**Kick-off: six-axis collaborative arm for training benches**

A national education agency is tendering for 1,500 bench cells a year for technical colleges. Trainees load parts, assemble and sort beside the machine, with no fence. We will offer a six-axis collaborative robot arm with a two-finger gripper and a bench mount.

**Work**
- Carry 3 kg at the tool face, with 500 mm reach from the base axis, through a full teaching day.
- Serve stations all round the base, at 1 m/s at full reach. Repeat a position within ±0.2 mm.
- The tool must turn without end, so that lids and nuts go on in one run.
- The gripper holds parts of up to 2 kg and 45 mm wide, opens or closes fully in 1.5 s, and keeps its grip when power fails.
- If power fails at standstill, the load may sink by 15 mm at most.

**Setting**
- No wiring outside the arm. The arm is sealed to IP64.
- Contact with people is judged by ISO/TS 15066.
- Mass is 12 kg at most with gripper and mount, without the supply cable, so that one person can lift it.
- The bench leaves a 180 mm circle for the mount, supply cable apart.
- College technicians must be able to change a joint with hand tools.

**What it must fit**
- Cabinet top: four M6 threads on a 113 mm circle.
- The agency's existing brackets: four M6 threads on a 110 mm circle. The arm's own foot must fit these.
- Tool face: ISO 9409-1-50-4-M6. Other tools bring an eight-pin M8 lead and draw 24 V at 0.5 A.
- Supply: 48 V DC, 250 W at most, from the control box, by a 12 mm cable.

**Ourselves**
We are precision machinists and robot fitters. Tooling has to suit runs of a few thousand pieces, and all assembly is done by hand at benches.

---

## What the load asks of each joint

The worst case is the arm stretched level, with the tool face diagonally beyond wrist 1. The links are 243.65 and 213.25 mm. The wrist adds √(85.35² + 81.9²) = 118 mm.

| Joint | Lever, mm | From 3 kg | With the arm's weight (estimate) |
|---|---|---|---|
| Shoulder | 575 | 16.9 N m | about 30 N m |
| Elbow | 332 | 9.8 N m | about 16 N m |
| Wrist 1 | 118 | 3.5 N m | about 5 N m |

At 500 mm, 1 m/s needs 115°/s. I set 180°/s for base, shoulder and elbow, and 360°/s for the wrists.

## Six joints from three modules

Each joint is a T-shaped module: output on its axis, a fixed port at 90° and a cap opposite the output. Two tubes and a cast corner span the upper arm and forearm; the other modules couple directly. The modules have barrels of 88 mm (base, shoulder), 76 mm (elbow) and 64 mm (wrists).

| Choice | Alternative | Why it loses |
|---|---|---|
| Three module sizes | The large one everywhere | Motor and gear weigh 615 g more in each wrist, which adds about 9 N m at a shoulder that already needs 30 |
| Strain wave gear | Planetary gear with 3 arcmin of backlash | That play is 0.44 mm at 500 mm, against ±0.2 |
| Star and pin brake | Friction disc released by a coil | Slipping at 0.6 N m takes 190 N of spring force, which the coil would have to lift; the pin's spring stays under 1 N |
| Leads drawn through with bare contacts | Finished plugs | A 9.4 × 6.4 mm plug needs an 11.4 mm bore; the wrist's motor shaft is only 12 mm outside |
| Fingers on links | Jaws on rails | 26 mm of travel and some 19 mm of guide a side make a body about 90 mm wide; the link body is 43 |

## Torque available

The ratio is 101, so 180°/s is 3,030 rpm at the motor and 360°/s is 6,060. I allow 70% efficiency, seals included.

| | Large | Medium | Small |
|---|---|---|---|
| Motor, rated | 0.6 N m | 0.27 N m | 0.11 N m |
| Held without end at the joint | 42 N m | 19 N m | 7.8 N m |
| Reducer's mean limit in motion | 39 N m | 14 N m | 9 N m |
| Peak allowed | 56 N m | 28 N m | 12 N m |
| Brake slips at | 61 N m | 30 N m | 13 N m |

The elbow is the tight one. Its motor can hold the 16 N m asked, but its reducer may average only 14 in motion. A larger reducer would widen and load the elbow, but 3 kg through the day needs it: the elbow must take the large module's, which may average 39 N m. It weighs 160 g more and needs a wider barrel, which the shoulder must carry; housing, cap, corner and the upper tube's end have to be worked out round it, and until then the controller limits the cycle's mean.

A crossed roller bearing in each reducer takes the tipping load, so the output needs no second large bearing.

## Stopping when power fails

A star sits on each motor shaft, with 14 lobes in the large module, 12 in the medium one and 10 in the small one. Without power, a spring lifts a pin into its path. The rotor turns 26, 30 or 36° at most before a lobe meets the pin, which is 0.25, 0.30 or 0.36° at the joint. Shoulder, elbow and wrist 1 together let the load sink 2.6 + 1.7 + 0.7 = 5.0 mm, and a turned wrist 2 can add about 0.1 mm. The star slips between friction washers just above peak torque, which spares the gear in a hard stop. The slip also lengthens the fall: friction aside, the shoulder's rotor can run on by 30 / (61 − 30) of its way, the elbow's by 16 / (30 − 16) and wrist 1's by 5 / (13 − 5), which makes 5.0 + 3.7 + 1.2 = 9.9 mm at the tool face. A part in the gripper lies 144 mm further out and asks 5.6 N m of wrist 1; there the sum is 6.1 + 5.1 + 2.6 = 13.8 mm. With six lobes on each star it would be 29 mm.

Closer lobes leave the pin less time to rise. They are therefore only 2.5 mm wide, which gives the pin at least 3.1 mm of free way between two lobes, and as power fails each drive also shorts its motor's windings, which slows the fall. A lobe that gets past the pin adds a whole step, so the catch must be tested before release.

A fault at speed is not solved. When the second processor cuts a drive, nothing shorts the windings, and at 3,030 rpm a gap in the large star passes the pin in about 0.5 ms, too soon for it to rise. A loaded joint could then fall on, so this stop must be worked out with the controls' safety rating, before release.

## Wires through the middle

A thin stainless tube turns with each output and runs through the hollow motor shaft. It carries the leads and the output encoder's ring. Its bore is 10.4 mm in the large module and 5.4 in the small one. Contacts 2.0 mm across pass singly and then click into their plug. Wrist 3 has a slip ring, so it turns without end.

Each joint has one round drive board, with one encoder on the motor and one on the output. A second processor watches both and can drop the brake. Contact is estimated from motor current and the encoders; there is no force sensor. With trainees beside the arm and no fence, its force and speed limits and its stop must reach the safety rating that ISO 10218-1 asks, and contact tests must set the speed allowed, perhaps under 1 m/s.

## Couplings a technician can undo

A spigot enters a socket and eight radial countersunk screws hold it, under a rubber ring. In the large coupling, 61 N m at 39 mm radius puts 196 N on each M4. No screw head stands out there to catch a sleeve.

## A mount for two bolt circles

The foot takes the 110 mm circle directly. A 161 mm steel plate adapts it to the cabinet's 113 mm circle. The plate's countersunk screws lie under the foot, so the arm comes off before the plate does. These four, M6 × 16, come in the box and reach 9 mm into the cabinet.

## The gripper

Two parallelograms of 40 mm links keep the pads parallel. A motor turns an M3 screw, and its nut works an 8 mm lever on each outer link. With the pads just touching, 40 N a finger needs 2 × 40 × 40 × cos 6.5° / (8 × cos 21.5°) = 427 N at the nut. That takes about 0.13 N m at the screw, against 0.14 rated. The thread's 3.4° lead angle is well below its friction angle, so the grip stays without current. At a pad friction of 0.5 the part slips at 2 × 40 × 0.5 = 40 N, or 4 kg.

## Materials and processes at 1,500 arms a year

| Pieces | Material | Process, and what it asks |
|---|---|---|
| Housings, 9,000 in three sizes | A380 | Die cast, then bored; 1.2° draft, 3 mm shell, ribs beside the motor |
| Elbow corner | A356 | Gravity die cast; a sand core forms the curved passage |
| Base, tubes, tool flange, bearing plates | 6061-T6 | Turned, then drilled or milled |
| Output flanges | 7075-T6 | Turned, with a smooth rim, since a seal ring runs on them |
| Motor shafts | C45 | Turned, bearing seats ground |
| Wire tubes | Stainless 304 | Turned and ground |
| Brake stars; pins | Spring steel; stainless 420 | Laser cut; turned, hardened and ground |
| Caps | Polypropylene | Injection moulded |
| Gripper shells; links | 6061-T6; 7075-T6 | Milled |
| Finger pads | NBR | Moulded |
| Table plate | S235 | Turned, drilled, painted |

Motors, reducers, bearings, shaft seals, encoders, solenoids, slip ring, plugs and the gripper's gear motor are bought.

## Sealing

Each joint gap has a filled PTFE ring pressed onto the output flange by an O-ring. Caps have foam gaskets, the output flanges' spigots and the foot have O-rings, the tubes' shoulders are set in sealant, and the supply cable enters through a gland.

## Building and servicing

Fitters build each module alone: stator and rotor, rear plate, brake, gear, output, then board and cover plate. The arm grows from the base, one coupling at a time. Leads are drawn through, plugged and checked before the cap closes. To change a joint, a technician opens its cap, rolls off the rubber rings, removes the screws and releases the contacts from their plugs. At wrist 3 the tool's leads are unplugged at the tool board instead. Tube shoulders get fresh sealant, and the axes are then calibrated again.

## Check against the brief

| Target | Verdict |
|---|---|
| 3 kg through the day | Missed at full stretch: it is held there, but the elbow's mean in motion must stay under 14 N m against 16 asked |
| 500 mm reach | Met: 547 mm with the tool pointing down at bench level |
| All round; endless tool | Met: base ±360°; wrist 3 unlimited |
| 1 m/s | Met by the drives: 180°/s gives 1.57 m/s at 500 mm; contact tests may allow less than 1 m/s beside trainees |
| ±0.2 mm | To be tested |
| Parts of 2 kg, 45 mm | Opening met, 52 mm; pad friction to be tested; at full stretch 2 kg in the gripper asks more than 14 N m of the elbow, so the same limit on its mean applies |
| Stroke in 1.5 s | Met: 12.2 screw turns at 10 a second, 1.2 s |
| Grip without power | Met by the thread's angle; vibration to be tested |
| Sinks 15 mm at most | Not shown yet: 9.9 mm at the tool face and 13.8 mm in the gripper, slip included, if each pin catches the first lobe, but on estimated weights and nominal slip torques; the sum must be redone with weighed parts and the lowest slip torque, and the catch tested, before release |
| No outside wiring | Met on the arm; a lead for another tool starts at the tool flange |
| IP64 | To be tested |
| ISO/TS 15066 | To be tested; no safety rating is claimed |
| 12 kg | 10.85 kg estimated, and over 11 kg with the larger elbow reducer and its barrel; to be weighed |
| 180 mm circle | Met: 161 mm |
| Joint change with hand tools | Met; releasing the contacts is the slow step |
| Bolt circles and tool face | Met; the four screws into the cabinet come in the box |
| 24 V, 0.5 A at the tool | Met: rated 0.6 A |
| 48 V, 250 W | Met by a limit in the controller: one large joint at peak torque and full speed gives 176 W and draws at least 176 / 0.7 = 251 W, so the controller plans each move within 250 W and slows such ones; the gland takes cables of 7 to 13 mm, so the 12 mm one fits |
| 1,500 a year | Processes chosen for it; output to be tested |

Other weak spots: the gripper's shells have no gasket, so IP64 ends at the tool flange. The gripper screw has little torque in reserve, so its grease matters, and the torque it takes at 40 N a finger has to be measured before release.

The model that follows still has the small elbow reducer, and its controls are unrated. Both hold up release: the controls because people stand beside the arm, the reducer because the arm can't work a full day at 3 kg and full stretch without the larger one.

design.py (build123d, millimetres) builds the pieces and their assembly, and ends with product, the parts list, where each made piece names the folder of its shop programs. Its other words: bodies: what moves as one, the first standing still; joins: how the copies of a body hold; joints: a tree, each at 0 in the pose drawn; stops: copies that meet at the end of a range; loops: pins that close a linkage; couples: gears, screws, belts and cables; followers: pushed along until they touch; springs: their two ends; cables: drawn only; order: each copy with the way it comes from, and how far; show: about six seconds of the product at work; stands: false if it is held, hung or bolted down; mounted: what a wall, door or bench holds; carries: the load of its use; yearly: how many are made in a year; spec: the ratings, loads, sizes and flows of such a product; drives: what moves each axis; tools: tool points with their payload. Part 1 of 4:

FILE: design.py
"""Six-axis collaborative table arm, 3 kg payload and 500 mm reach, with table plate and two-finger gripper."""

import functools
import math
from dataclasses import dataclass

from build123d import *


# ---------------------------------------------------------------- axes
SHOULDER_HEIGHT = 151.9
UPPER_ARM = 243.65
FOREARM = 213.25
WRIST_OFFSET = 112.35  # J5 to the side of J1
TOOL_FACE = 81.9  # from J5
JOINT_GAP = 0.35
JOINT_TURN = 360  # each way; wrist 3 turns without end
ELBOW_FOLD = 160  # each way from straight, where the wrist reaches the shoulder; the module alone turns as far as the others

# ---------------------------------------------------------------- pose, degrees
BASE_TURN = 161  # the way the cable leaves
UPPER_ARM_RISE = 62.5
FOREARM_RISE = 18
WRIST_RISE = 35
WRIST_TURN = -11
TOOL_TURN = -17
FINGER_ANGLE = 10.5

# ---------------------------------------------------------------- threads and fits
PITCH = {2: 0.4, 2.5: 0.45, 3: 0.5, 4: 0.7, 6: 1.0}
CLEARANCE_HOLE = {2: 2.4, 2.5: 2.9, 3: 3.4, 4: 4.5, 6: 6.6}
SUNK_HEAD = {2.5: (4.7, 1.5), 3: (5.6, 1.65), 4: (7.5, 2.2)}  # DIN 965: head, height
SUNK_UNDER = 0.2  # over the head
DRILL_POINT = 140
SLIP = 0.04  # on the diameter of spigots and bonded seats
PRESS = 0.03
DOWEL_OVER, DOWEL_SEAT_UNDER, KNURL_OVER, KNURL_LONG = 0.01, 0.02, 0.08, 2.4  # m6 pins, the holes that they are pressed into, knurled pins
JOURNAL_OVER, TUBE_HEAD_OVER = 0.01, 0.006  # k5 shafts; the outer rings slide into H6 seats
# On the diameter. The bearing plate's pilot is tight over its whole tolerance, so with 0.005 between the housing's two set-ups the wave generator is 0.02 off centre at most.
GEAR_PLAY, WAVE_PLAY, DISC_PLAY, PILOT_OVER = 0.01, 0.02, 0.02, 0.04
LEAD_IN, EDGE_BREAK = 0.5, 0.3

# ---------------------------------------------------------------- all joint modules
# A module's z is its axis, toward the cap; its x runs out through the port.
GEAR_RATIO = 101  # 200 teeth held, 202 on the output ring
WALL = 3
DRAFT = 1.2
PORT_STEP = 0.5  # the port is this much slimmer than the barrel
SOCKET_WALL = 5
SOCKET_SHOULDER = 1.5
RING_LIP, RING_THICK, RING_STRETCH = 0.8, 1.2, 0.3
RIB, BOSS, POCKET_CORNER, POCKET_FLOOR_ROUND = 1.8, 5.5, 1.5, 0.5
LEAD_NOTCH_WIDE, LEAD_NOTCH_DEEP = 8, 5.5
BEARING_WIDE, BEARING_SECTION, SEAL_WIDE, SEAL_SECTION = 5, 4.5, 3, 3
SEAL_TRACK_UNDER, SEAL_POCKET = 0.1, 3.5
SLIDE_RING_WIDE, SLIDE_RING_WALL, JOINT_CORD, JOINT_CORD_ROOM, JOINT_CORD_GROOVE = 3.5, 1.8, 1.5, 1.2, 2
SPIGOT_CORD, SPIGOT_CORD_ROOM, SPIGOT_GROOVE = 1, 0.8, (0.7, 2)  # from, to: the groove lies between the socket's mouth and its screws
END_WINDING = 3.5
FLANGE_PLATE, FLANGE_PILOT, ROLLER_TAPPED = 5, 1.5, 7.5
TUBE_WALL, TUBE_SHOULDER, TUBE_GAP, TUBE_FLAT, BUSH_WALL = 0.8, 0.4, 0.3, 0.2, 0.4
WAVE_WIDE, WAVE_FLAT = 6, 0.4
PLATE_THICK, PLATE_PILOT = 5, 1.5
WAVE_WASHER_WIDE, WAVE_WASHER_FREE, WAVE_WASHER_PLAY = 2.5, 1.6, 0.2
RETAINER_SLEEVE, RETAINER_FLANGE, RETAINER_RIM = 2.5, 1.2, 4
BRAKE_NUT_PITCH, BRAKE_NUT_THICK, BRAKE_NUT_ROOM, BRAKE_NUT_FLAT = 0.5, 2.5, 0.4, 3.5  # the flats stand this far off the shaft
SHIM, STAR_THICK, STAR_SPRING = 0.5, 1.5, 1.6
DISC_THICK, DISC_HUB, DISC_HUB_WALL = 0.6, 2.2, 1.25
LOBE_WIDE, LOBE_TO_PIN, STAR_CLEAR = 2.5, 1.3, 0.5
STAR_LIFT = BEARING_WIDE - PLATE_PILOT + RETAINER_SLEEVE + RETAINER_FLANGE + SHIM - PLATE_THICK  # over the bearing plate
BRAKE_ANGLE, BRAKE_STROKE, BRAKE_BORE, BRAKE_PLAY, BRAKE_WAIST, BRAKE_LAND = 150, 2.2, 5, 0.06, 2, 3.5
GUIDE_FOOT, GUIDE_FLANGE, GUIDE_SLEEVE = (8, 4.8), (10, 1.2), (7, 10)  # diameter, and how far from the bearing plate's face
GUIDE_FLOOR, GUIDE_VENT = -4, 2
GUIDE_WINDOW = (STAR_LIFT - STAR_CLEAR, STAR_LIFT + STAR_THICK + STAR_CLEAR)
SOLENOID_D, SOLENOID_HIGH, SOLENOID_POLE, ARMATURE_D, ARMATURE_PROUD = 12, 11, 4, 6, 1
PLUNGER_D, PLUNGER_CLIP, PLUNGER_HOLE, COIL_OHMS = 2, (3, 0.6), 3.2, 144
BRAKE_SPRING = GUIDE_WINDOW[0] - BRAKE_LAND - GUIDE_FLOOR  # fitted, with the pin held clear
POST_ANGLES = (60, 180, 300)
POST_THREAD, POST_TAPPED, POST_FLATS = 2.5, 6, 4
BOARD_POST, COVER_POST, CAP_POST = 12, 7, 4
STUD_HEAD, STUD_NECK, STUD_COLLAR, STUD_SHANK, STUD_PILOT, STUD_BOSS = 3, 2.3, 0.6, 5, 2, 5.6
STUD_TIP_Z, STUD_LAND_Z, STUD_BACK_Z, STUD_SEAT_Z = 2.7, 4.6, 4.9, 6.6  # over the cover plate
STUD_LEAD, STUD_BACK = 25, 60  # the head's two cones, in degrees from its axis
CATCH_D, CATCH_COLLAR, CATCH_HIGH, CATCH_BARB, CATCH_SLIT = 5.6, 0.8, 5.9, 0.3, 0.8
PRY_NOTCH = (8, 1.2)  # wide, high
LIP_HIGH, LIP_PLAY, LIP_SKIRT = 4, 0.15, 1.4  # the elbow housing's lip, and the cap's wall round it
BOARD_THICK, BOARD_HOLE, COVER_THICK = 1.6, 2.7, 2
ENCODER_GAP, ENCODER_SETTING, ENCODER_RING_THICK, ENCODER_SCREW, ENCODER_SCREW_ANGLE = 0.4, 0.75, 3.6, (2, 4), 200  # the ring slides this far each way
TUBE_FLAT_LONG = ENCODER_SCREW[0] + 2 * ENCODER_SETTING
OPTICAL_READER, MAGNETIC_READER = (3.4, 4, 1), (4, 4, 1.2)
MOTOR_SOCKET, PLUG_PITCH, PLUG_FOOT, PLUG_HIGH, PHASE_D = (10, 5.8), 2.5, 7, 9, 1.2
BUS_SOCKET, BUS_PITCH, CRIMP_HOLE, CRIMP_Z = (11, 8), 3, 2.2, 7  # two rows of three poles; the leads end in their crimps
BUS_POLES, BUS_ROW = (-BUS_PITCH, 0, BUS_PITCH), -BUS_PITCH / 2
CAP_GAP, CAP_SKIRT = 0.5, 1
GASKET_THICK, GASKET_ROOM, GASKET_WIDE = 3, 2, 3.2
SLIP_RING_STUB, SLIP_RING_END, SLIP_RING_FUSE, SLIP_RING_FUSE_Y, FUSE_CRIMP = 3.4, -1.5, (2.4, 7), 14.5, 2
CAP_WALL, CAP_BEAD, CAP_BEAD_HIGH, CAP_FLOOR = 2, 0.6, 2.5, 1.5
CAP_POCKET, CAP_BOSS = 5.8, 8.6
CAP_SCREW_LONG, CAP_SCREW_SHOULDER, CAP_HOLE = 4, 3.2, 3.6
CROWN_STEP, CROWN_HIGH = 0.8, 14  # of the elbow's cap


@dataclass(eq=False)
class Size:
    """One size of joint module."""

    name: str
    radius: float
    out: float  # from the port's axis to the output end
    port: float  # from the joint's axis to the port's face
    blend: float
    band: float  # width of the black ring
    rim: float  # height and slant of the cap's seat
    rim_slant: float
    top: float  # height and slant of the cap's face
    top_slant: float
    cap_round: float
    cap_draft: float
    socket: float  # depth of the coupling
    spigot_wall: float
    coupling_screw: tuple
    gear_size: int
    gear_d: float
    gear_ring: float  # length of the output bearing with the flexspline's rim
    gear_circle: float
    gear_screw: tuple
    gear_screws: int
    teeth_d: float
    spline_d: float
    spline_wide: float
    spline_circle: float
    spline_screws: int
    flange_screw: tuple
    front_wall: float
    stator_d: float
    stator_long: float
    rotor_d: float
    shaft_d: float
    tube_d: float
    tube_bearing: tuple  # outside, width
    post_r: float
    brake_r: float
    lobes: int  # of the brake's star
    plug_r: float
    wire_d: float

    def __post_init__(s):
        s.port_r = s.radius - PORT_STEP
        s.spigot_r = s.radius - SOCKET_WALL
        s.room_r = s.radius - WALL
        s.shaft_r = s.shaft_d / 2
        s.bearing_r = s.shaft_r + BEARING_SECTION
        s.journal_r = s.shaft_r + JOURNAL_OVER / 2
        s.track_r = s.shaft_r - SEAL_TRACK_UNDER / 2  # the front bearing passes over it freely
        s.nose_r = s.shaft_r - 1
        s.seal_r = s.shaft_r + SEAL_SECTION
        s.rotor_seat_r = s.shaft_r + 1.25
        s.wave_seat_r = s.shaft_r - 0.5
        s.barrel_r = s.stator_d / 2 + 2.5
        s.board_r = s.post_r + 3.3
        s.spline_z = -s.out + 3
        s.gear_z = s.spline_z + s.spline_wide + s.gear_ring
        s.floor_z = s.gear_z + s.front_wall
        s.stack_z = s.floor_z + 1 + END_WINDING
        s.stack_long = s.stator_long - 2 * END_WINDING
        s.plate_z = s.floor_z + s.stator_long + 3
        s.retainer_z = s.plate_z - PLATE_PILOT + BEARING_WIDE
        s.star_z = s.plate_z + PLATE_THICK + STAR_LIFT
        s.hub_z = s.star_z + STAR_THICK + SHIM + STAR_SPRING
        s.disc_z = s.hub_z + BRAKE_NUT_THICK + BRAKE_NUT_ROOM
        s.board_z = s.plate_z + PLATE_THICK + BOARD_POST
        s.parts_z = s.board_z + BOARD_THICK
        s.cover_z = s.parts_z + COVER_POST
        s.boss_z = s.cover_z + COVER_THICK + CAP_POST
        s.magnet_z = s.parts_z + MAGNETIC_READER[2] + ENCODER_GAP
        s.tube_bearing_z = s.cover_z + (COVER_THICK - s.tube_bearing[1]) / 2
        s.spigot_z = -s.out - JOINT_GAP - s.socket
        s.tube_z = s.spigot_z + 1
        s.tube_top = s.tube_bearing_z + s.tube_bearing[1] + EDGE_BREAK
        s.tube_r = s.tube_d / 2
        s.ring_seat_r = s.tube_r + TUBE_SHOULDER
        s.way_r = s.tube_r - TUBE_WALL
        s.flange_hub_r = s.nose_r + SEAL_SECTION + 2
        s.lead_x = s.barrel_r + 1.8  # where the motor leads and the bus wires rise
        s.bus_x = s.barrel_r + 4.6
        s.notch_x = s.barrel_r + 0.3
        s.motor_plug_x = s.lead_x - 8
        s.disc_r = s.brake_r - 4
        s.magnet_r = s.tube_r + 6

    def room_at(s, z):
        """Radius of the drafted inside of the shell."""
        return s.room_r + (z - s.rim) * slope(DRAFT)


LARGE = Size("Large", radius=44, out=57.5, port=58.5, blend=8, band=9, rim=30, rim_slant=22, top=52, top_slant=7, cap_round=7, cap_draft=2,
             socket=10, spigot_wall=6.5, coupling_screw=(4, 10), gear_size=17, gear_d=80, gear_ring=19, gear_circle=74, gear_screw=(3, 25), gear_screws=12,
             teeth_d=44, spline_d=60, spline_wide=7.5, spline_circle=54, spline_screws=8, flange_screw=(3, 18), front_wall=6, stator_d=60, stator_long=30, rotor_d=36,
             shaft_d=17, tube_d=12, tube_bearing=(18, 4), post_r=36, brake_r=25, lobes=14, plug_r=27, wire_d=1.8)
MEDIUM = Size("Medium", radius=38, out=41, port=52, blend=7, band=7, rim=25, rim_slant=20, top=56, top_slant=5, cap_round=12, cap_draft=2,
              socket=8, spigot_wall=5, coupling_screw=(3, 8), gear_size=14, gear_d=70, gear_ring=16.5, gear_circle=64, gear_screw=(3, 22), gear_screws=8,
              teeth_d=36, spline_d=50, spline_wide=7, spline_circle=44, spline_screws=8, flange_screw=(3, 18), front_wall=6, stator_d=50, stator_long=16, rotor_d=30,
              shaft_d=15, tube_d=10, tube_bearing=(15, 4), post_r=30.5, brake_r=20, lobes=12, plug_r=23, wire_d=1.6)
SMALL = Size("Small", radius=32, out=40, port=45, blend=8, band=6.1, rim=27, rim_slant=13, top=44, top_slant=5, cap_round=5, cap_draft=3,
             socket=7, spigot_wall=4.5, coupling_screw=(2.5, 8), gear_size=11, gear_d=58, gear_ring=13.5, gear_circle=52, gear_screw=(2.5, 18), gear_screws=6,
             teeth_d=28, spline_d=40, spline_wide=6, spline_circle=35, spline_screws=6, flange_screw=(2.5, 16), front_wall=5.5, stator_d=38, stator_long=15, rotor_d=23,
             shaft_d=12, tube_d=7, tube_bearing=(11, 3), post_r=24.5, brake_r=19, lobes=10, plug_r=21, wire_d=1.4)
COUPLING_SCREWS = 8  # under each black ring

SHOULDER_OFFSET = LARGE.port + JOINT_GAP + LARGE.out
WRIST_LINK = SMALL.port + JOINT_GAP + SMALL.out
ELBOW_OFFSET = WRIST_OFFSET + WRIST_LINK - SHOULDER_OFFSET

# ---------------------------------------------------------------- table plate and base
TABLE_D, TABLE_RIM_BORE, TABLE_FLOOR, TABLE_RIM = 161, 142, 7, 9
TABLE_BOLT_CIRCLE, TABLE_BOLT_ANGLE, TABLE_BOLT_SINK = 113, 20, 13.5
FOOT_D, FOOT_HIGH, CONE_TOP = 128, 17, 74
BASE_HIGH = SHOULDER_HEIGHT - LARGE.out - JOINT_GAP
BASE_BORE, BASE_BORE_HIGH = 92, 52
BASE_O_RING, BASE_CORD_ROOM = (94, 2), 1.5
BOLT_CIRCLE, BOLT_POCKET, BOLT_SEAT, BOLT_ANGLE = 110, 11, 9.5, 45
LIP_CIRCLE, LIP_CUT, LIP_Z = 121, 6, 25  # blunts each pocket's knife edge
BASE_DOWEL, BASE_DOWEL_DEEP = 5, 5.5
GLAND_Z, GLAND_THREAD, GLAND_PITCH, GLAND_SEAT = 14.5, 20, 1.5, 59.5
GLAND_FLATS, GLAND_SPOT = 24, 36  # the spot face takes a 24 mm socket
EARTH_R, EARTH_TAPPED = 41.8, 8.3
CABLE_D, CABLE_RUN = 12.1, 245

# ---------------------------------------------------------------- tubes and elbow corner
UPPER_TUBE_D, UPPER_TUBE_BORE = 64, 58
UPPER_TUBE_LONG = UPPER_ARM - LARGE.port - MEDIUM.port
SHOULDER_FLARE, ELBOW_FLARE, FOREARM_FLARE = (5, 17), (3, 8), (4, 9)  # where each begins and ends
CORNER_PORT = 47
CORNER_FACE = ELBOW_OFFSET - MEDIUM.out - JOINT_GAP
CORNER_FULLNESS, CORNER_WALL = 2.3, 4
FOREARM_TUBE_D = 54
FOREARM_TUBE_LONG = FOREARM - CORNER_PORT - SMALL.port

# ---------------------------------------------------------------- tool flange, ISO 9409-1-50-4-M6; z = 0 on its face
TOOL_LONG = TOOL_FACE - SMALL.out - JOINT_GAP
TOOL_CIRCLE, TOOL_THREAD_DEEP, TOOL_RECESS, TOOL_RECESS_DEEP, TOOL_DOWEL, TOOL_DOWEL_DEEP = 50, 8.2, 31.5, 6, 6, 7
TOOL_ROOM, TOOL_FLOOR, TOOL_LEAD_HOLE, TOOL_LEAD_D = 50, 13, 8, 1.6
TOOL_POST, TOOL_POST_R, TOOL_POST_ANGLES, TOOL_POST_TAPPED, TOOL_BOARD_R, TOOL_BUS_X = 8, 19, (0, 120, 240), 7, 22.3, -15.2
FLAT_PLUG, TOOL_PLUG_Y, TOOL_LEAD_Y = (10, 5, 4), 8, 18.3  # two plugs, and the notches where their leads pass the board
GRIP_NOSE_D, GRIP_NOSE_Z, GRIP_PLUG_END = 4, -9, 9
GRIP_COLLAR_D, GRIP_PEG, GRIP_PEG_Y = 15, (1.5, 2), 6  # a peg on each collar clocks socket and plug
CONNECTOR_Z, CONNECTOR_FLAT, CONNECTOR_FLAT_WIDE, CONNECTOR_THREAD, CONNECTOR_PITCH = -18.5, 28.5, 16, 8, 0.5
CONNECTOR_HEXAGON = (10, 3)  # across the flats, high

# ---------------------------------------------------------------- gripper; x across the fingers, z from the tool face
ADAPTER_D, ADAPTER_STEP_D, ADAPTER_STEP, ADAPTER_THICK, ADAPTER_PILOT = 68, 62, 4, 9, 3
ADAPTER_SEAT, ADAPTER_SINK, ADAPTER_BORE = 5.4, 11, 16
COUPLER_THICK = 5.5
COUPLER_PILOT_D, COUPLER_PILOT = 24, 6
GUIDE_DOWEL, GUIDE_DOWEL_SEAT, GUIDE_DOWEL_AT = (3, 12), 4.5, (0, 18)  # dowel and pilot enter before the plug meets its socket
COUPLER_CIRCLE, COUPLER_SCREWS = 57, 11
HUB_D, HUB_Z, NECK_D, NECK_Z = 40, 18, 26, 25
NECK_SCREW_X, NECK_SEAT_Z, NECK_SINK, NECK_DOWEL_Y, NECK_DOWEL_DEEP, GRIP_LEAD_HOLE = 7.5, 20, 6, 6.5, 3.5, 7
YOKE_WIDE, YOKE_BRIDGE, YOKE_DEEP, EAR_D, EAR_Z = 43, 5.5, 19, 24, 43
YOKE_SHOULDER, YOKE_THROAT = 8, 3.2
SPANNER_HOLE, EAR_HOLE_Y, HUB_HOLES, HUB_HOLE_Z = (1.5, 2), 9, 4, 15.8
YOKE_BUSH = 21  # lines the lead's way through yoke and coupler
TONGUE, TONGUE_ROOT = (5.8, 8, 8), 1.6  # deep, wide, long
TONGUE_SCREW, TONGUE_SCREW_X, TONGUE_SINK, TONGUE_SEAT = (2.5, 10), 11.8, 4.8, 7
BODY_WIDE, BODY_THICK, BODY_TOP, BODY_END, BODY_EDGE = 30, 20, 32, 99, 2
BODY_WAIST, BODY_BULGE, BODY_CHIN = (BODY_WIDE / 2, 68, 14), (23, 80, 14), (16, BODY_END, 14)
BODY_SCREWS = ((9.5, 36.5), (5.5, 71.3))
BODY_THREAD_DEEP, BODY_SINK, BODY_SEAT, BODY_PIN, PIN_SEAT, PIN_SEAT_REAMED = 5.5, 4.2, 7.5, 18, 9.1, 9.5
LINK_ROOM_Z, LINK_WIDE, LINK_LONG, LINK_THICK, LINK_EYE, LINK_KNUCKLE = 74.5, 13.8, 40, 3, 5.5, 10
LINK_COVER = (11, 32, 11, 1)  # from, to, wide, thick
OUTER_PIVOT, INNER_PIVOT, PIN_D = (15, 82), (5, 92), 2
LINK_PIN, PIN_PLAY, FORK_WIDE, FORK_DEEP = 12, 0.05, 6.1, 7
LEVER, LEVER_ANGLE = 8, 28
FINGER_SHUT, FINGER_HOLD, FINGER_SHOW, FINGER_OPEN = 5, 25, 45, 50  # the pads meet at 6.5; the rest takes up the play, so that they grip thin sheet
WINDOW = (15, 31, 7.5)  # from, to, wide
GUARD, GUARD_WALL = (13, 36, 7.7), 1.5  # from, to, deep
BLADE_X, BLADE_THICK, BLADE_END, TIP_WIDE, TIP_EYE = -5.5, 3, 19, 6, 5
PAD = (8, 12, 3.6, 22)  # thick, wide, from, to
GRIP_MOTOR, GRIP_FLANGE, GRIP_THRUST, GRIP_MOTOR_Z = (16, 28), (20, 3), (6.8, 5.5), 68  # across and long: motor, its flange, the nose with its thrust bearing
GRIP_DRIVER, DRIVER_PLUG = (12, 12, 5), (5, 2.8, 6)
GRIP_DRIVER_Z = GRIP_MOTOR_Z - GRIP_MOTOR[1]
GRIP_CORE_D, GRIP_CORE_PITCH, GRIP_COIL_R, GRIP_COIL_TURNS, GRIP_COIL_RAMP = 0.7, 1, 2.6, 2.25, 7.5  # the gripper's lead
GRIP_CORE_ANGLES = (135, 225, 45, 315)
BODY_END_WALL = 2.5
NUT, NUT_KEYS, NUT_SLOT = (18, 6, 7.5), (5, 16.6), 3.5
KEYWAY = (73, 91)  # from, to
LEAD_SCREW_D, LEAD_SCREW_LONG = 3, 20.5
HOOK_D, HOOK_Y = 2.5, -24
HOOK_BENDS = ((17, -20, 90, 6), (10, 65, 115, 14), (11, 0, 0, 0))  # feed, turn, bend, radius


# ================================================================ helpers
def slope(degrees):
    return math.tan(math.radians(degrees))


def polar(r, degrees):
    return r * math.cos(math.radians(degrees)), r * math.sin(math.radians(degrees))


def ring_of(circle, count, start=None):
    """Places on a bolt circle; the first lies half a step round unless an angle is given."""
    first = 180 / count if start is None else start
    return [polar(circle / 2, first + k * 360 / count) for k in range(count)]


def corner_arc(before, at, after, r):
    """Start, middle and end of the arc that rounds a corner."""
    a, b = (before - at).normalized(), (after - at).normalized()
    half = math.acos(max(-1, min(1, a.dot(b)))) / 2
    return at + a * (r / math.tan(half)), at + (a + b).normalized() * (r / math.sin(half) - r), at + b * (r / math.tan(half))


def outline(points):
    """A face through corners (x, y) or (x, y, radius)."""
    at = [Vector(p[0], p[1]) for p in points]
    corners = [corner_arc(at[k - 1], at[k], at[(k + 1) % len(at)], p[2]) if len(p) > 2 else (at[k],) for k, p in enumerate(points)]
    edges = []
    for here, ahead in zip(corners, corners[1:] + corners[:1]):
        if len(here) == 3:
            edges.append(Edge.make_three_point_arc(*here))
        if (ahead[0] - here[-1]).length > 1e-6:
            edges.append(Edge.make_line(here[-1], ahead[0]))
    return Face(Wire(edges))


def round_body(points):
    """The solid that a profile of (radius, z) sweeps about z."""
    return Solid.revolve(Plane.XZ * outline(points), 360, Axis.Z)


def turn(points, mode=Mode.ADD):
    """Revolves a profile of (radius, z) in the part that is being built."""
    revolve(Plane.XZ * outline(points), Axis.Z, mode=mode)


def slab(points, y0, y1, mode=Mode.ADD):
    """Extrudes an outline of (x, z) from y0 to y1 in the part that is being built."""
    extrude(Plane.XZ.offset(-y0) * outline(points), y1 - y0, dir=(0, 1, 0), mode=mode)


def box_outline(x0, x1, y0, y1, r=None):
    return [(x, y, r) if r else (x, y) for x, y in ((x0, y0), (x1, y0), (x1, y1), (x0, y1))]


def both_sides(points):
    """An outline from its right half."""
    return [*points, *[(-p[0], *p[1:]) for p in reversed(points)]]


def drilled(d, deep):
    """A drilled hole from z = 0 down, with its point."""
    return round_body([(0, 0), (d / 2, 0), (d / 2, -deep), (0, -deep - d / 2 / slope(DRILL_POINT / 2))])


def tap_drill_depth(d, deep):
    return deep + 2.5 * PITCH[d]


def tapped(d, deep):
    """A blind thread from z = 0 down, with the tap drill's hole beyond it."""
    core, end = (d - PITCH[d]) / 2, tap_drill_depth(d, deep)
    return round_body([(0, 0), (d / 2, 0), (d / 2, -deep), (core, -deep), (core, -end), (0, -end - core / slope(DRILL_POINT / 2))])


def lead_in(d):
    """The chamfer of a hole whose mouth is z = 0."""
    return round_body([(0, 0), (d / 2 + EDGE_BREAK, 0), (0, -d / 2 - EDGE_BREAK)])


def rod(d, z0, z1):
    return Solid.make_cylinder(d / 2, z1 - z0, Plane.XY.offset(z0))


def cut(tool, *places):
    """Takes a tool's shape out of the part that is being built, at each place."""
    with Locations(*(places or [(0, 0)])):
        add(tool, mode=Mode.SUBTRACT)


def radial(r, angle, z):
    """A place on a cylinder, with its z pointing outward."""
    return Rot(0, 0, angle) * Pos(r, 0, z) * Rot(0, 90, 0)


def rim_plane(s, lift=0.0):
    return Plane(Pos(0, 0, s.rim) * Rot(0, -s.rim_slant, 0)).offset(lift)


# ================================================================ the coupling: a spigot in a socket, with radial screws under a black ring
def port_place(distance):
    """The socket that opens toward +x."""
    return Plane((distance, 0, 0), (0, 0, 1), (1, 0, 0)).location


def coupling_places(s, r=None):
    """The radial screws of a socket whose face is z = 0, at the floor of the ring's groove."""
    step = 360 / COUPLING_SCREWS
    return [radial(r or s.radius - RING_THICK, (k + 0.5) * step, -RING_LIP - s.band / 2) for k in range(COUPLING_SCREWS)]


def socket_profile(s):
    """From its mouth at z = 0 to its shoulder."""
    return [(s.spigot_r + LEAD_IN, 0), (s.spigot_r, -LEAD_IN), (s.spigot_r, -s.socket)]


def sink_diameter(d):
    """Of the countersink in which the whole head lies under the face."""
    return d + 2 * (SUNK_HEAD[d][1] + SUNK_UNDER)


def cut_socket(s, place):
    """Bore, ring groove and countersunk holes of a socket."""
    d = s.coupling_screw[0]
    hole, sink = CLEARANCE_HOLE[d] / 2, sink_diameter(d) / 2
    cut(round_body([(0, 0), *socket_profile(s), (0, -s.socket)]), place)
    cut(round_body(box_outline(s.radius - RING_THICK, s.radius + 2, -RING_LIP - s.band, -RING_LIP)), place)
    cut(round_body([(0, 0.01), (sink + 0.01, 0.01), (hole, hole - sink), (hole, -SOCKET_WALL), (0, -SOCKET_WALL)]), *[place * p for p in coupling_places(s)])


def cut_spigot_threads(s, place):
    """Radial threads of the spigot that enters the socket at that place."""
    cut(rod(s.coupling_screw[0], -s.spigot_wall - 1, 0.5), *[place * p for p in coupling_places(s, s.spigot_r)])


def spigot_profile(s):
    """A tube's spigot, from its tip to its shoulder at z = 0."""
    r, tip = s.spigot_r - SLIP / 2, -s.socket + 0.3
    return [(r - LEAD_IN, tip), (r, tip + LEAD_IN), (r, 0), (s.port_r, 0)]


def flat_ring_profile(s):
    return box_outline(s.radius - RING_THICK - RING_STRETCH, s.radius, 0, s.band)


def make_flat_ring(s):
    with BuildPart() as ring:
        turn(flat_ring_profile(s))
    return ring.part


# ================================================================ joint housing
@functools.cache
def housing_skin(s, stock=0.0):
    """Barrel and port, blended, under the slanted seat of the cap."""
    with BuildPart() as skin:
        Cylinder(s.radius, 4 * s.radius, rotation=(0, 0, 180))
        with BuildSketch(Plane((0, 0, 0), (0, 0, -1), (1, 0, 0))):
            Circle(s.port_r)
        extrude(amount=s.port + stock)
        fillet([e for e in skin.edges() if e.geom_type not in (GeomType.LINE, GeomType.CIRCLE)], s.blend)
        split(bisect_by=rim_plane(s), keep=Keep.BOTTOM)
        split(bisect_by=Plane.XY.offset(-s.out - stock), keep=Keep.TOP)
    return skin.part


def along_axis(s, lift):
    """How far up the axis lies a plane that is lifted off the cap's slanted seat."""
    return lift / math.cos(math.radians(s.rim_slant))


def rim_plug(s, r, low, high, edge=0.0):
    """A drafted round of radius r at the cap's seat, between two lifts off it; edge: the chamfer at its top."""
    rows = [(low, 0), *[(high - edge, 0)] * bool(edge), (high, edge)]
    radii = [(lift, r - less - lift * slope(DRAFT)) for lift, less in rows]
    return Solid.make_loft([Pos(0, 0, along_axis(s, lift)) * Wire.make_ellipse(along_axis(s, across), across, rim_plane(s)) for lift, across in radii], ruled=True)


def skirt_r(s):
    """Inside the cap's skirt."""
    return s.radius + CAP_BEAD - CAP_SKIRT


def housing_lip(s):
    """Stands inside the skirt of the elbow's cap, and takes a bump from the side before the catches feel it"""
    return rim_plug(s, skirt_r(s) - LIP_PLAY, -1, LIP_HIGH, EDGE_BREAK)


def gear_screw_places(s):
    """The reducer's own bolt circle: 12 holes in size 17, 8 in size 14."""
    return ring_of(s.gear_circle, s.gear_screws)


def flange_screw_places(s):
    return ring_of(s.spline_circle, s.spline_screws, 0)


def post_places(s):
    return [polar(s.post_r, a) for a in POST_ANGLES]


@functools.cache
def housing_pockets(s):
    """The cast pockets between shell and motor barrel, parted by ribs and three bosses"""
    ribs = [a for a in range(0, 360, 360 // s.gear_screws) if POST_ANGLES[0] < a < POST_ANGLES[-1]]
    with BuildPart() as pockets:
        with BuildSketch(Plane.XY.offset(s.plate_z + 1)) as plan:
            Circle(s.room_at(s.plate_z) - 0.2)
            Circle(s.barrel_r, mode=Mode.SUBTRACT)
            for angle in sorted({*ribs, *POST_ANGLES}):
                with PolarLocations(s.post_r, 1, angle):
                    Rectangle(s.radius, BOSS if angle in POST_ANGLES else RIB, mode=Mode.SUBTRACT)
            fillet(plan.vertices(), POCKET_CORNER)
        extrude(amount=s.floor_z - s.plate_z - 1, taper=DRAFT)
        fillet(pockets.edges().group_by(Axis.Z)[0], POCKET_FLOOR_ROUND)
    return pockets.part


@functools.cache
def port_room(s):
    """The cast passage from the port into the pocket beside the motor"""
    r, mouth, end = s.spigot_r - SOCKET_SHOULDER, s.port - s.socket, s.port + 1
    inner = s.room_at(s.floor_z) - 1
    with BuildPart() as room:
        with Locations(port_place(0)):
            add(round_body([(0, 0), (r - mouth * slope(DRAFT), 0), (r + (end - mouth) * slope(DRAFT), end), (0, end)]))
        cut(round_body([(0, -s.radius), (s.radius, -s.radius), (s.radius, s.floor_z + 1), (inner, s.floor_z + 1.3), (inner, s.radius), (0, s.radius)]), Rot(0, 0, 180))
    return room.part


def gear_room_profile(s):
    """The bore on the output side, from its mouth to the hole for the shaft."""
    ring_r, gear_r, boss_r, boss_z = s.radius - SLIDE_RING_WALL, s.gear_d / 2, s.seal_r + 2.5, s.floor_z - BEARING_WIDE - SEAL_WIDE - 2
    return [(ring_r + 0.3, -s.out), (ring_r, -s.out + 0.3), (ring_r, -s.out + SLIDE_RING_WIDE), (gear_r, -s.out + SLIDE_RING_WIDE),
            (gear_r, s.gear_z), (boss_r, s.gear_z), (boss_r, boss_z), (s.shaft_r + 1, boss_z)]


def motor_room_profile(s):
    """The seats of seal, front bearing and stator, up to the seat of the bearing plate."""
    bearing_z, stator_r = s.floor_z - BEARING_WIDE, s.stator_d / 2
    seal_z = bearing_z - SEAL_WIDE - 0.5
    return [(s.shaft_r + 1, seal_z), (s.seal_r, seal_z), (s.seal_r, bearing_z), (s.bearing_r, bearing_z), (s.bearing_r, s.floor_z - LEAD_IN),
            (s.bearing_r + LEAD_IN, s.floor_z), (stator_r - 1, s.floor_z), (stator_r - 1, s.stack_z), (stator_r, s.stack_z),
            (stator_r, s.plate_z - LEAD_IN), (stator_r + LEAD_IN, s.plate_z)]


def make_housing(s):
    with BuildPart() as housing:
        add(housing_skin(s))
        if s is MEDIUM:
            add(housing_lip(s))
        cut(round_body([(0, -s.out), *gear_room_profile(s), *motor_room_profile(s), (s.room_at(s.plate_z), s.plate_z), (s.room_at(s.top), s.top), (0, s.top)]), Rot(0, 0, 180))
        cut(housing_pockets(s))
        cut(port_room(s))
        cut_socket(s, port_place(s.port))
        slab(box_outline(s.stator_d / 2 - 2, s.barrel_r + 1, s.plate_z - LEAD_NOTCH_DEEP, s.plate_z + 1), -LEAD_NOTCH_WIDE / 2, LEAD_NOTCH_WIDE / 2, Mode.SUBTRACT)
        cut(tapped(s.gear_screw[0], s.front_wall + 1), *[Pos(x, y, s.gear_z) * Rot(180, 0, 0) for x, y in gear_screw_places(s)])
        cut(tapped(POST_THREAD, POST_TAPPED), *[(x, y, s.plate_z) for x, y in post_places(s)])
    return housing.part


# ================================================================ cap and gasket
def cap_dome(s, inset, reach):
    """The cap's drafted, round-edged body, inset from the outside and reaching below its seat. The elbow's crown stands on a step."""
    low, high, stepped = s.rim - s.radius, s.top + s.radius / 2, s is MEDIUM
    cone = lambda step: [(0, low), *[(s.radius - 0.2 - inset - step - (z - s.rim) * slope(s.cap_draft), z) for z in (low, high)], (0, high)]
    face = Plane(Pos(0, 0, s.top) * Rot(0, -s.top_slant, 0)).offset(-inset)
    with BuildPart() as dome:
        turn(cone(CROWN_STEP * stepped))
        split(bisect_by=face, keep=Keep.BOTTOM)
        fillet(dome.faces().sort_by(Axis.Z)[-1].edges(), s.cap_round - inset)
        if stepped:
            add(round_body(cone(0)).split(face.offset(-CROWN_HIGH), Keep.BOTTOM))
        split(bisect_by=rim_plane(s, CAP_GAP - reach), keep=Keep.TOP)
    return dome.part


@functools.cache
def cap_outside(s):
    """The cap as a solid, with its bead and screw pockets."""
    dome = cap_dome(s, 0, -1)
    with BuildPart() as outside:
        if s is MEDIUM:
            add([dome, rim_plug(s, skirt_r(s) + LIP_SKIRT, CAP_GAP, LIP_HIGH + GASKET_ROOM + CAP_FLOOR, LEAD_IN)])
        else:
            add(rod(2 * (s.radius + CAP_BEAD), 0, s.top))
            split(bisect_by=rim_plane(s, CAP_GAP), keep=Keep.TOP)
            split(bisect_by=rim_plane(s, CAP_GAP + CAP_BEAD_HIGH), keep=Keep.BOTTOM)
            add(dome)
            with BuildSketch(Plane.XY.offset(s.boss_z + CAP_FLOOR)):
                with PolarLocations(s.post_r, len(POST_ANGLES), POST_ANGLES[0]):
                    Circle(CAP_POCKET / 2)
                    if s is SMALL:
                        Rectangle(10, CAP_POCKET, align=(Align.MIN, Align.CENTER))
            extrude(amount=20, taper=-DRAFT, mode=Mode.SUBTRACT)
    return outside.part


def pry_notch(s):
    """In the cap's skirt, over the port"""
    with BuildPart() as notch:
        add(rod(2 * (s.radius + CAP_BEAD + 1), 0, s.top))
        slab(box_outline(s.radius - CAP_WALL, 2 * s.radius, 0, s.top), -PRY_NOTCH[0] / 2, PRY_NOTCH[0] / 2, Mode.INTERSECT)
        split(bisect_by=rim_plane(s, CAP_GAP - 1), keep=Keep.TOP)
        split(bisect_by=rim_plane(s, CAP_GAP + PRY_NOTCH[1]), keep=Keep.BOTTOM)
    return notch.part


@functools.cache
def cap_inside(s):
    """The room under the cap with the gasket's rebate, less its three bosses. Those of the elbow's plain cap take snap studs"""
    dome, notch, studded = cap_dome(s, CAP_WALL, 1), pry_notch(s), s is MEDIUM
    boss, z = (STUD_BOSS, s.cover_z + COVER_THICK + STUD_SEAT_Z) if studded else (CAP_BOSS, s.boss_z)
    hole, deep = (STUD_PILOT, STUD_SHANK + 0.6) if studded else (CAP_HOLE, CAP_FLOOR)
    with BuildPart() as inside:
        if studded:
            add(rim_plug(s, skirt_r(s), CAP_GAP - 1.5, LIP_HIGH + GASKET_ROOM))
        else:
            add(rod(2 * skirt_r(s), 0, s.top))
            split(bisect_by=rim_plane(s, CAP_GAP - 1.5), keep=Keep.TOP)
            split(bisect_by=rim_plane(s, GASKET_ROOM), keep=Keep.BOTTOM)
        add([dome, *[notch] * studded])
        with BuildSketch(Plane.XY.offset(z)):
            with PolarLocations(s.post_r, len(POST_ANGLES), POST_ANGLES[0]):
                Circle(boss / 2)
                Rectangle(10, boss, align=(Align.MIN, Align.CENTER))
        extrude(amount=25, taper=-DRAFT, mode=Mode.SUBTRACT)
        with Locations(*post_places(s)):
            add(rod(hole, z - 1, z + deep))
    return inside.part


def make_cap(s):
    with BuildPart() as cap:
        add(cap_outside(s))
        cut(cap_inside(s))
    return cap.part


def gasket_radii(s):
    outer = skirt_r(s) - 0.3
    return outer, outer - GASKET_WIDE


def make_gasket(s):
    stretch = 1 / math.cos(math.radians(s.rim_slant))
    outer, inner = gasket_radii(s)
    with BuildPart() as gasket:
        with BuildSketch():
            Ellipse(outer * stretch, outer)
            Ellipse(inner * stretch, inner, mode=Mode.SUBTRACT)
        extrude(amount=GASKET_THICK)
    return gasket.part


# ================================================================ the made pieces inside a module
# A turned piece's profile is (outside, inside), each from low z to high z.
def closed(profile):
    outside, inside = profile
    return [*outside, *reversed(inside)]


def shaft_profile(s):
    """Its nose runs in a seal in the output flange, which keeps the grease out of the bore. Its tail has the code disc's seat, beyond the brake nut's thread."""
    end, wave, top = s.spline_z - SEAL_WIDE, s.spline_z + 1, s.disc_z + DISC_HUB
    wave_r, rotor_r, collar_r, bore_r = s.wave_seat_r - WAVE_PLAY / 2, s.rotor_seat_r - SLIP / 2, s.shaft_r + 2.5, s.ring_seat_r + TUBE_GAP
    front, rear, tail_r = s.floor_z - BEARING_WIDE, s.plate_z - PLATE_PILOT, s.nose_r - DISC_PLAY / 2
    return ([(s.nose_r - 0.3, end), (s.nose_r, end + 0.6), (s.nose_r, wave), (wave_r - 0.15, wave), (wave_r, wave + 0.3), (wave_r, wave + WAVE_WIDE),
             (s.track_r - 0.15, wave + WAVE_WIDE), (s.track_r, wave + WAVE_WIDE + 0.5), (s.track_r, front - 0.5), (s.journal_r, front), (s.journal_r, s.floor_z),
             (rotor_r, s.floor_z), (rotor_r, s.floor_z + 1), (collar_r, s.floor_z + 1), (collar_r, s.stack_z), (rotor_r, s.stack_z),
             (rotor_r, rear - 0.3), (rotor_r - 0.3, rear), (s.journal_r, rear), (s.journal_r, s.star_z - SHIM), (s.shaft_r, s.star_z),
             (s.shaft_r, s.disc_z - 0.35), (s.shaft_r - 0.35, s.disc_z), (tail_r, s.disc_z), (tail_r, top - EDGE_BREAK), (tail_r - 0.2, top)],
            [(bore_r, end), (bore_r, top)])


def make_motor_shaft(s):
    with BuildPart() as shaft:
        turn(closed(shaft_profile(s)))
        slab(box_outline(s.wave_seat_r - WAVE_FLAT, s.shaft_d, s.spline_z, s.spline_z + 1 + WAVE_WIDE), -s.shaft_r, s.shaft_r, Mode.SUBTRACT)
    return shaft.part


def bearing_plate_profile(s):
    pilot_r, seat = (s.stator_d + PILOT_OVER) / 2, BEARING_WIDE - PLATE_PILOT + SHIM
    return ([(pilot_r - 0.3, -PLATE_PILOT), (pilot_r, 0.3 - PLATE_PILOT), (pilot_r, 0), (s.board_r, 0), (s.board_r, PLATE_THICK - 0.3), (s.board_r - 0.3, PLATE_THICK)],
            [(s.bearing_r + 0.3, -PLATE_PILOT), (s.bearing_r, 0.3 - PLATE_PILOT), (s.bearing_r, seat), (s.shaft_r + 2.5, seat), (s.shaft_r + 2.5, PLATE_THICK)])


def make_bearing_plate(s):
    with BuildPart() as plate:
        turn(closed(bearing_plate_profile(s)))
        split(bisect_by=Plane.YZ.offset(s.barrel_r), keep=Keep.BOTTOM)
        cut(rod(CLEARANCE_HOLE[POST_THREAD], -PLATE_PILOT, PLATE_THICK), *post_places(s))
        cut(rod(GUIDE_FOOT[0], -PLATE_PILOT, PLATE_THICK), brake_place(s))
        cut(lead_in(GUIDE_FOOT[0]), Pos(0, 0, PLATE_THICK) * brake_place(s))
    return plate.part


def output_place(s):
    """The socket that a module's output flange enters."""
    return Pos(0, 0, -s.out - JOINT_GAP)


def output_flange_profile(s):
    """The inside runs through the seats of wire tube and nose seal to the pilot for the gear."""
    r, top, floor = s.spigot_r - SLIP / 2, s.spline_z + FLANGE_PILOT, s.spline_z - SEAL_POCKET
    seal_r, pilot_r, groove_r = s.nose_r + SEAL_SECTION, s.spline_d / 2, s.spigot_r - SPIGOT_CORD_ROOM
    near, far = (-s.out - JOINT_GAP - deep for deep in SPIGOT_GROOVE)
    return ([(r - LEAD_IN, s.spigot_z), (r, s.spigot_z + LEAD_IN), (r, far), (groove_r, far), (groove_r, near), (r, near), (r, top - LEAD_IN), (r - LEAD_IN, top)],
            [(s.way_r, s.spigot_z), (s.way_r, s.tube_z), (s.tube_r, s.tube_z), (s.tube_r, floor - EDGE_BREAK), (s.tube_r + EDGE_BREAK, floor),
             (seal_r, floor), (seal_r, s.spline_z - LEAD_IN), (seal_r + EDGE_BREAK, s.spline_z), (pilot_r, s.spline_z), (pilot_r, top - EDGE_BREAK), (pilot_r + EDGE_BREAK, top)])


def spigot_o_ring(s):
    """Shuts the way from the joint's gap into the next socket."""
    return 2 * (s.spigot_r - SPIGOT_CORD), SPIGOT_CORD


def make_output_flange(s):
    with BuildPart() as flange:
        turn(closed(output_flange_profile(s)))
        turn(box_outline(s.flange_hub_r, s.spigot_r - s.spigot_wall, s.spigot_z, s.spline_z - FLANGE_PLATE), Mode.SUBTRACT)
        cut(rod(CLEARANCE_HOLE[s.flange_screw[0]], s.spline_z - FLANGE_PLATE, s.spline_z), *flange_screw_places(s))
        cut_spigot_threads(s, output_place(s))
    return flange.part


def wire_tube_profile(s):
    """Its foot is pressed into the output flange; the encoder ring slides on its body, and its head runs in a bearing."""
    foot_r, body_r, head_r, seat_top = s.tube_r + PRESS / 2, s.ring_seat_r, s.tube_r + TUBE_HEAD_OVER / 2, s.spline_z - SEAL_WIDE
    return ([(foot_r - 0.2, s.tube_z), (foot_r, s.tube_z + LEAD_IN), (foot_r, seat_top), (body_r, seat_top), (body_r, s.tube_bearing_z), (head_r, s.tube_bearing_z),
             (head_r, s.tube_top - EDGE_BREAK), (head_r - 0.2, s.tube_top)],
            [(s.way_r, s.tube_z), (s.way_r, s.tube_top)])


def make_wire_tube(s):
    with BuildPart() as tube:
        turn(closed(wire_tube_profile(s)))
        with Locations((s.ring_seat_r - TUBE_FLAT, 0, s.magnet_z + ENCODER_RING_THICK / 2)):
            Box(1, s.tube_d, TUBE_FLAT_LONG, align=(Align.MIN, Align.CENTER, Align.CENTER), mode=Mode.SUBTRACT)
    return tube.part


def slide_ring_profile(s):
    """The O-ring in its groove holds it in the housing and closes it round the output flange, whatever the width of the joint's gap."""
    seat_r, land = s.radius - SLIDE_RING_WALL, (SLIDE_RING_WIDE - JOINT_CORD_GROOVE) / 2
    outer, groove_r, high = seat_r - 0.1, seat_r - JOINT_CORD_ROOM, SLIDE_RING_WIDE
    return ([(outer, 0), (outer, land), (groove_r, land), (groove_r, high - land), (outer, high - land), (outer, high - 0.2), (outer - 0.2, high)],
            [(s.spigot_r, 0), (s.spigot_r, high)])


def joint_o_ring(s):
    return round(2 * (s.radius - SLIDE_RING_WALL - JOINT_CORD_ROOM)), JOINT_CORD


def make_slide_ring(s):
    with BuildPart() as ring:
        turn(closed(slide_ring_profile(s)))
    return ring.part


def retainer_profile(s):
    top, bore_r = RETAINER_FLANGE + RETAINER_SLEEVE, s.journal_r + SLIP / 2
    return ([(s.shaft_r + RETAINER_RIM, 0), (s.shaft_r + RETAINER_RIM, RETAINER_FLANGE), (s.rotor_seat_r, RETAINER_FLANGE), (s.rotor_seat_r, top)],
            [(bore_r + 0.3, 0), (bore_r, 0.3), (bore_r, top - 0.3), (bore_r + 0.3, top)])


def make_retainer(s):
    """Bonded on the shaft; it carries the brake's friction stack onto the rear bearing's inner ring."""
    with BuildPart() as retainer:
        turn(closed(retainer_profile(s)))
    return retainer.part

def brake_nut_profile(s):
    r, high, mouth = s.shaft_r + RETAINER_RIM, BRAKE_NUT_THICK, 0.1
    return [(r, 0), (r, high)], [(s.shaft_r + mouth, 0), (s.shaft_r, mouth), (s.shaft_r, high - mouth), (s.shaft_r + mouth, high)]


def make_brake_nut(s):
    """Run down on the dry friction stack until the star slips at its BRAKE_SETTINGS torque, then locked. A cranked spanner reaches its flats under the code disc."""
    with BuildPart() as nut:
        turn(closed(brake_nut_profile(s)))
        Box(s.shaft_d + 2 * BRAKE_NUT_FLAT, 3 * s.shaft_d, s.shaft_d, mode=Mode.INTERSECT)
    return nut.part


def make_brake_star(s):
    tip_r, root_r = s.brake_r - LOBE_TO_PIN, s.brake_r - 5.5
    turned = BRAKE_ANGLE + 180 / s.lobes  # the pin stands midway between two lobes
    with BuildPart() as star:
        with BuildSketch(Plane((0, 0, 0), (*polar(1, turned), 0), (0, 0, 1))) as plan:
            Circle(root_r)
            with PolarLocations(root_r, s.lobes):
                Rectangle(12, LOBE_WIDE)
            Circle(tip_r, mode=Mode.INTERSECT)
            fillet([v for v in plan.vertices() if abs(v.Y) > 0.01], 0.8)
            Circle(s.shaft_r + 0.1, mode=Mode.SUBTRACT)
        extrude(amount=STAR_THICK)
    return star.part


def brake_guide_profile():
    (foot_d, foot), (flange_d, flange), (sleeve_d, high), bore_r = GUIDE_FOOT, GUIDE_FLANGE, GUIDE_SLEEVE, BRAKE_BORE / 2
    foot_r = foot_d / 2 + 0.02
    return ([(foot_r - 0.2, -foot), (foot_r, EDGE_BREAK - foot), (foot_r, 0), (flange_d / 2, 0), (flange_d / 2, flange), (sleeve_d / 2, flange), (sleeve_d / 2, high)],
            [(GUIDE_VENT / 2, -foot), (GUIDE_VENT / 2, GUIDE_FLOOR), (bore_r, GUIDE_FLOOR), (bore_r, high - EDGE_BREAK), (bore_r + EDGE_BREAK, high)])


def make_brake_guide():
    """Pressed into the bearing plate, z = 0. It backs the pin below, behind and above the star, whose lobes sweep through its window."""
    with BuildPart() as guide:
        turn(closed(brake_guide_profile()))
        slab(box_outline(-BRAKE_BORE, -BRAKE_WAIST / 2, *GUIDE_WINDOW), -BRAKE_BORE, BRAKE_BORE, Mode.SUBTRACT)
    return guide.part


def brake_pin_profile():
    r, (low, high), c = (BRAKE_BORE - BRAKE_PLAY) / 2, GUIDE_WINDOW, EDGE_BREAK
    foot, head = low - BRAKE_LAND, high + BRAKE_LAND
    return [(r - c, foot), (r, foot + c), (r, low), (BRAKE_WAIST / 2, low), (BRAKE_WAIST / 2, high), (r, high), (r, head - c), (r - c, head)], [(0, foot), (0, head)]


def make_brake_pin():
    """Held down, its waist lets the lobes pass; without power its spring lifts the lower land into their way."""
    with BuildPart() as pin:
        turn(closed(brake_pin_profile()))
    return pin.part


def plug_places(s):
    """The bus plug for the wires through the axis, the one for the wires through the port, and the motor's."""
    return Pos(0, s.plug_r), Pos(0, -s.plug_r), Pos(s.motor_plug_x, 0) * Rot(0, 0, 90)


def brake_place(s):
    return Rot(0, 0, BRAKE_ANGLE) * Pos(s.brake_r, 0)


def reader_places(s):
    """The optical reader under the board and the magnetic one on top."""
    return Rot(0, 0, 90) * Pos(s.disc_r - 3, 0), Rot(0, 0, 180) * Pos(s.magnet_r - 1.8, 0)


def make_drive_board(s):
    with BuildPart() as board:
        with BuildSketch():
            Circle(s.board_r)
            Circle(s.tube_r + 1, mode=Mode.SUBTRACT)
            add(outline(box_outline(s.notch_x, s.radius, -4.5, 4.5, 1)), mode=Mode.SUBTRACT)
            with Locations(*post_places(s)):
                Circle(BOARD_HOLE / 2, mode=Mode.SUBTRACT)
            with Locations(brake_place(s)):
                Circle(PLUNGER_HOLE / 2, mode=Mode.SUBTRACT)
        extrude(amount=BOARD_THICK)
    return board.part


def make_cover_plate(s):
    """A three-armed plate that holds the wire tube's bearing. It finds its place on the bearing before its posts are tightened."""
    with BuildPart() as plate:
        with BuildSketch() as plan:
            Circle(s.magnet_r + 1.5)
            with PolarLocations(s.post_r / 2, len(POST_ANGLES), POST_ANGLES[0]):
                SlotCenterToCenter(s.post_r, 6)
            fillet([v for v in plan.vertices() if math.hypot(v.X, v.Y) < s.magnet_r + 2 and abs(v.Y) > 0.01], 1)
            Circle(s.tube_bearing[0] / 2, mode=Mode.SUBTRACT)
            with Locations(*post_places(s)):
                Circle(CLEARANCE_HOLE[POST_THREAD] / 2, mode=Mode.SUBTRACT)
        extrude(amount=COVER_THICK)
        cut(lead_in(s.tube_bearing[0]), Rot(180, 0, 0))
    return plate.part


# ================================================================ the bought pieces inside a module
def make_washer(bore, outside, thick):
    with BuildPart() as washer:
        turn(box_outline(bore / 2, outside / 2, 0, thick))
    return washer.part


def make_wave_washer(s):
    """On the rear bearing's outer ring: it holds the shaft against the wave generator's thrust."""
    outside = 2 * s.bearing_r - WAVE_WASHER_PLAY
    return make_washer(outside - 2 * WAVE_WASHER_WIDE, outside, SHIM)


def make_flexspline(s):
    r, outer = s.teeth_d / 2, s.gear_d / 2 - GEAR_PLAY / 2
    with BuildPart() as spline:
        turn([(r - 0.5, s.spline_z + 0.8), (r, s.spline_z + 0.8), (r, s.gear_z - 1), (outer - 6, s.gear_z - 1), (outer - 6, s.gear_z - 2),
              (outer, s.gear_z - 2), (outer, s.gear_z - LEAD_IN), (outer - LEAD_IN, s.gear_z), (outer - 6, s.gear_z), (outer - 6, s.gear_z - 0.5), (r - 0.5, s.gear_z - 0.5)])
        cut(rod(CLEARANCE_HOLE[s.gear_screw[0]], s.spline_z, s.gear_z), *gear_screw_places(s))
    return spline.part


def raceway(s, play):
    r, middle = s.gear_d / 2 - 8, s.gear_z - 1 - s.gear_ring / 2
    return [(r + play, s.gear_z - s.gear_ring), (r + play, middle - 2), (r + play + 2, middle), (r + play, middle + 2), (r + play, s.gear_z - 2)]


def make_roller_outer(s):
    with BuildPart() as ring:
        turn([*raceway(s, 0.05), (s.gear_d / 2 - GEAR_PLAY / 2, s.gear_z - 2), (s.gear_d / 2 - GEAR_PLAY / 2, s.gear_z - s.gear_ring)])
        cut(rod(CLEARANCE_HOLE[s.gear_screw[0]], s.spline_z, s.gear_z), *gear_screw_places(s))
    return ring.part


def make_roller_inner(s):
    with BuildPart() as ring:
        turn([*raceway(s, 0), (s.teeth_d / 2 + 1, s.gear_z - 2), (s.teeth_d / 2 + 1, s.gear_z - s.gear_ring)])
        cut(rod(s.flange_screw[0], s.spline_z, s.gear_z - s.gear_ring + ROLLER_TAPPED), *flange_screw_places(s))
    return ring.part


def make_circular_spline(s):
    r = s.spline_d / 2 - SLIP / 2
    with BuildPart() as spline:
        turn([(s.teeth_d / 2 + 0.05, s.spline_z), (r - LEAD_IN, s.spline_z), (r, s.spline_z + LEAD_IN), (r, s.spline_z + s.spline_wide), (s.teeth_d / 2 + 0.05, s.spline_z + s.spline_wide)])
        cut(rod(CLEARANCE_HOLE[s.flange_screw[0]], s.spline_z, s.spline_z + s.spline_wide), *flange_screw_places(s))
    return spline.part


def make_wave_generator(s):
    with BuildPart() as cam:
        with BuildSketch(Plane.XY.offset(s.spline_z + 1)):
            Circle(s.teeth_d / 2 - 0.55)
            Circle(s.wave_seat_r, mode=Mode.SUBTRACT)
            add(outline(box_outline(s.wave_seat_r - WAVE_FLAT + SLIP / 2, s.wave_seat_r + 1, -4, 4)))
        extrude(amount=WAVE_WIDE)
    return cam.part


def make_stator(s):
    r, bore, top = s.stator_d / 2 - SLIP / 2, s.rotor_d / 2 + 0.5, s.stack_long
    with BuildPart() as stator:
        turn([(bore, 0), (bore + 0.5, 0), (bore + 0.5, -END_WINDING, 1), (r - 1.5, -END_WINDING, 1), (r - 1.5, 0), (r, 0),
              (r, top), (r - 1.5, top), (r - 1.5, top + END_WINDING, 1), (bore + 0.5, top + END_WINDING, 1), (bore + 0.5, top), (bore, top)])
    return stator.part


def ball_track(r):
    middle = BEARING_WIDE / 2
    return [(r, middle - 1), (r - 0.7, middle, 1.2), (r, middle + 1)]


def make_bearing_inner(s):
    r = s.shaft_r + 1.45
    with BuildPart() as ring:
        turn([(s.shaft_r, 0, 0.3), (r, 0), *ball_track(r), (r, BEARING_WIDE), (s.shaft_r, BEARING_WIDE, 0.3)])
    return ring.part


def make_bearing_outer(s):
    """With its balls and shields."""
    ball_r, ring_r = s.shaft_r + 1.48, s.bearing_r - 1.45
    with BuildPart() as ring:
        turn([(ball_r, 0.3), (ring_r, 0.3), (ring_r, 0), (s.bearing_r, 0, 0.4), (s.bearing_r, BEARING_WIDE, 0.4), (ring_r, BEARING_WIDE), (ring_r, BEARING_WIDE - 0.3),
              (ball_r, BEARING_WIDE - 0.3), *ball_track(ball_r)[::-1]])
    return ring.part


def make_shaft_seal(r, lip_r):
    """Its open side, which faces the grease, is z = 0."""
    outer = r + SEAL_SECTION
    with BuildPart() as seal:
        turn([(outer - 1, 0), (outer + PRESS, 0), (outer + PRESS, SEAL_WIDE), (r + 0.6, SEAL_WIDE), (lip_r, 1), (lip_r, 0.5), (r + 0.7, 0.5), (r + 1.2, 2), (outer - 1, 2)])
    return seal.part


def tube_track(s, r):
    middle = s.tube_bearing[1] / 2
    return [(r, middle - 0.5), (r - 0.3, middle, 0.6), (r, middle + 0.5)]


def make_tube_bearing_inner(s):
    r, wide = s.tube_r + 0.65, s.tube_bearing[1]
    with BuildPart() as ring:
        turn([(s.tube_r, 0, 0.15), (r, 0), *tube_track(s, r), (r, wide), (s.tube_r, wide, 0.15)])
    return ring.part
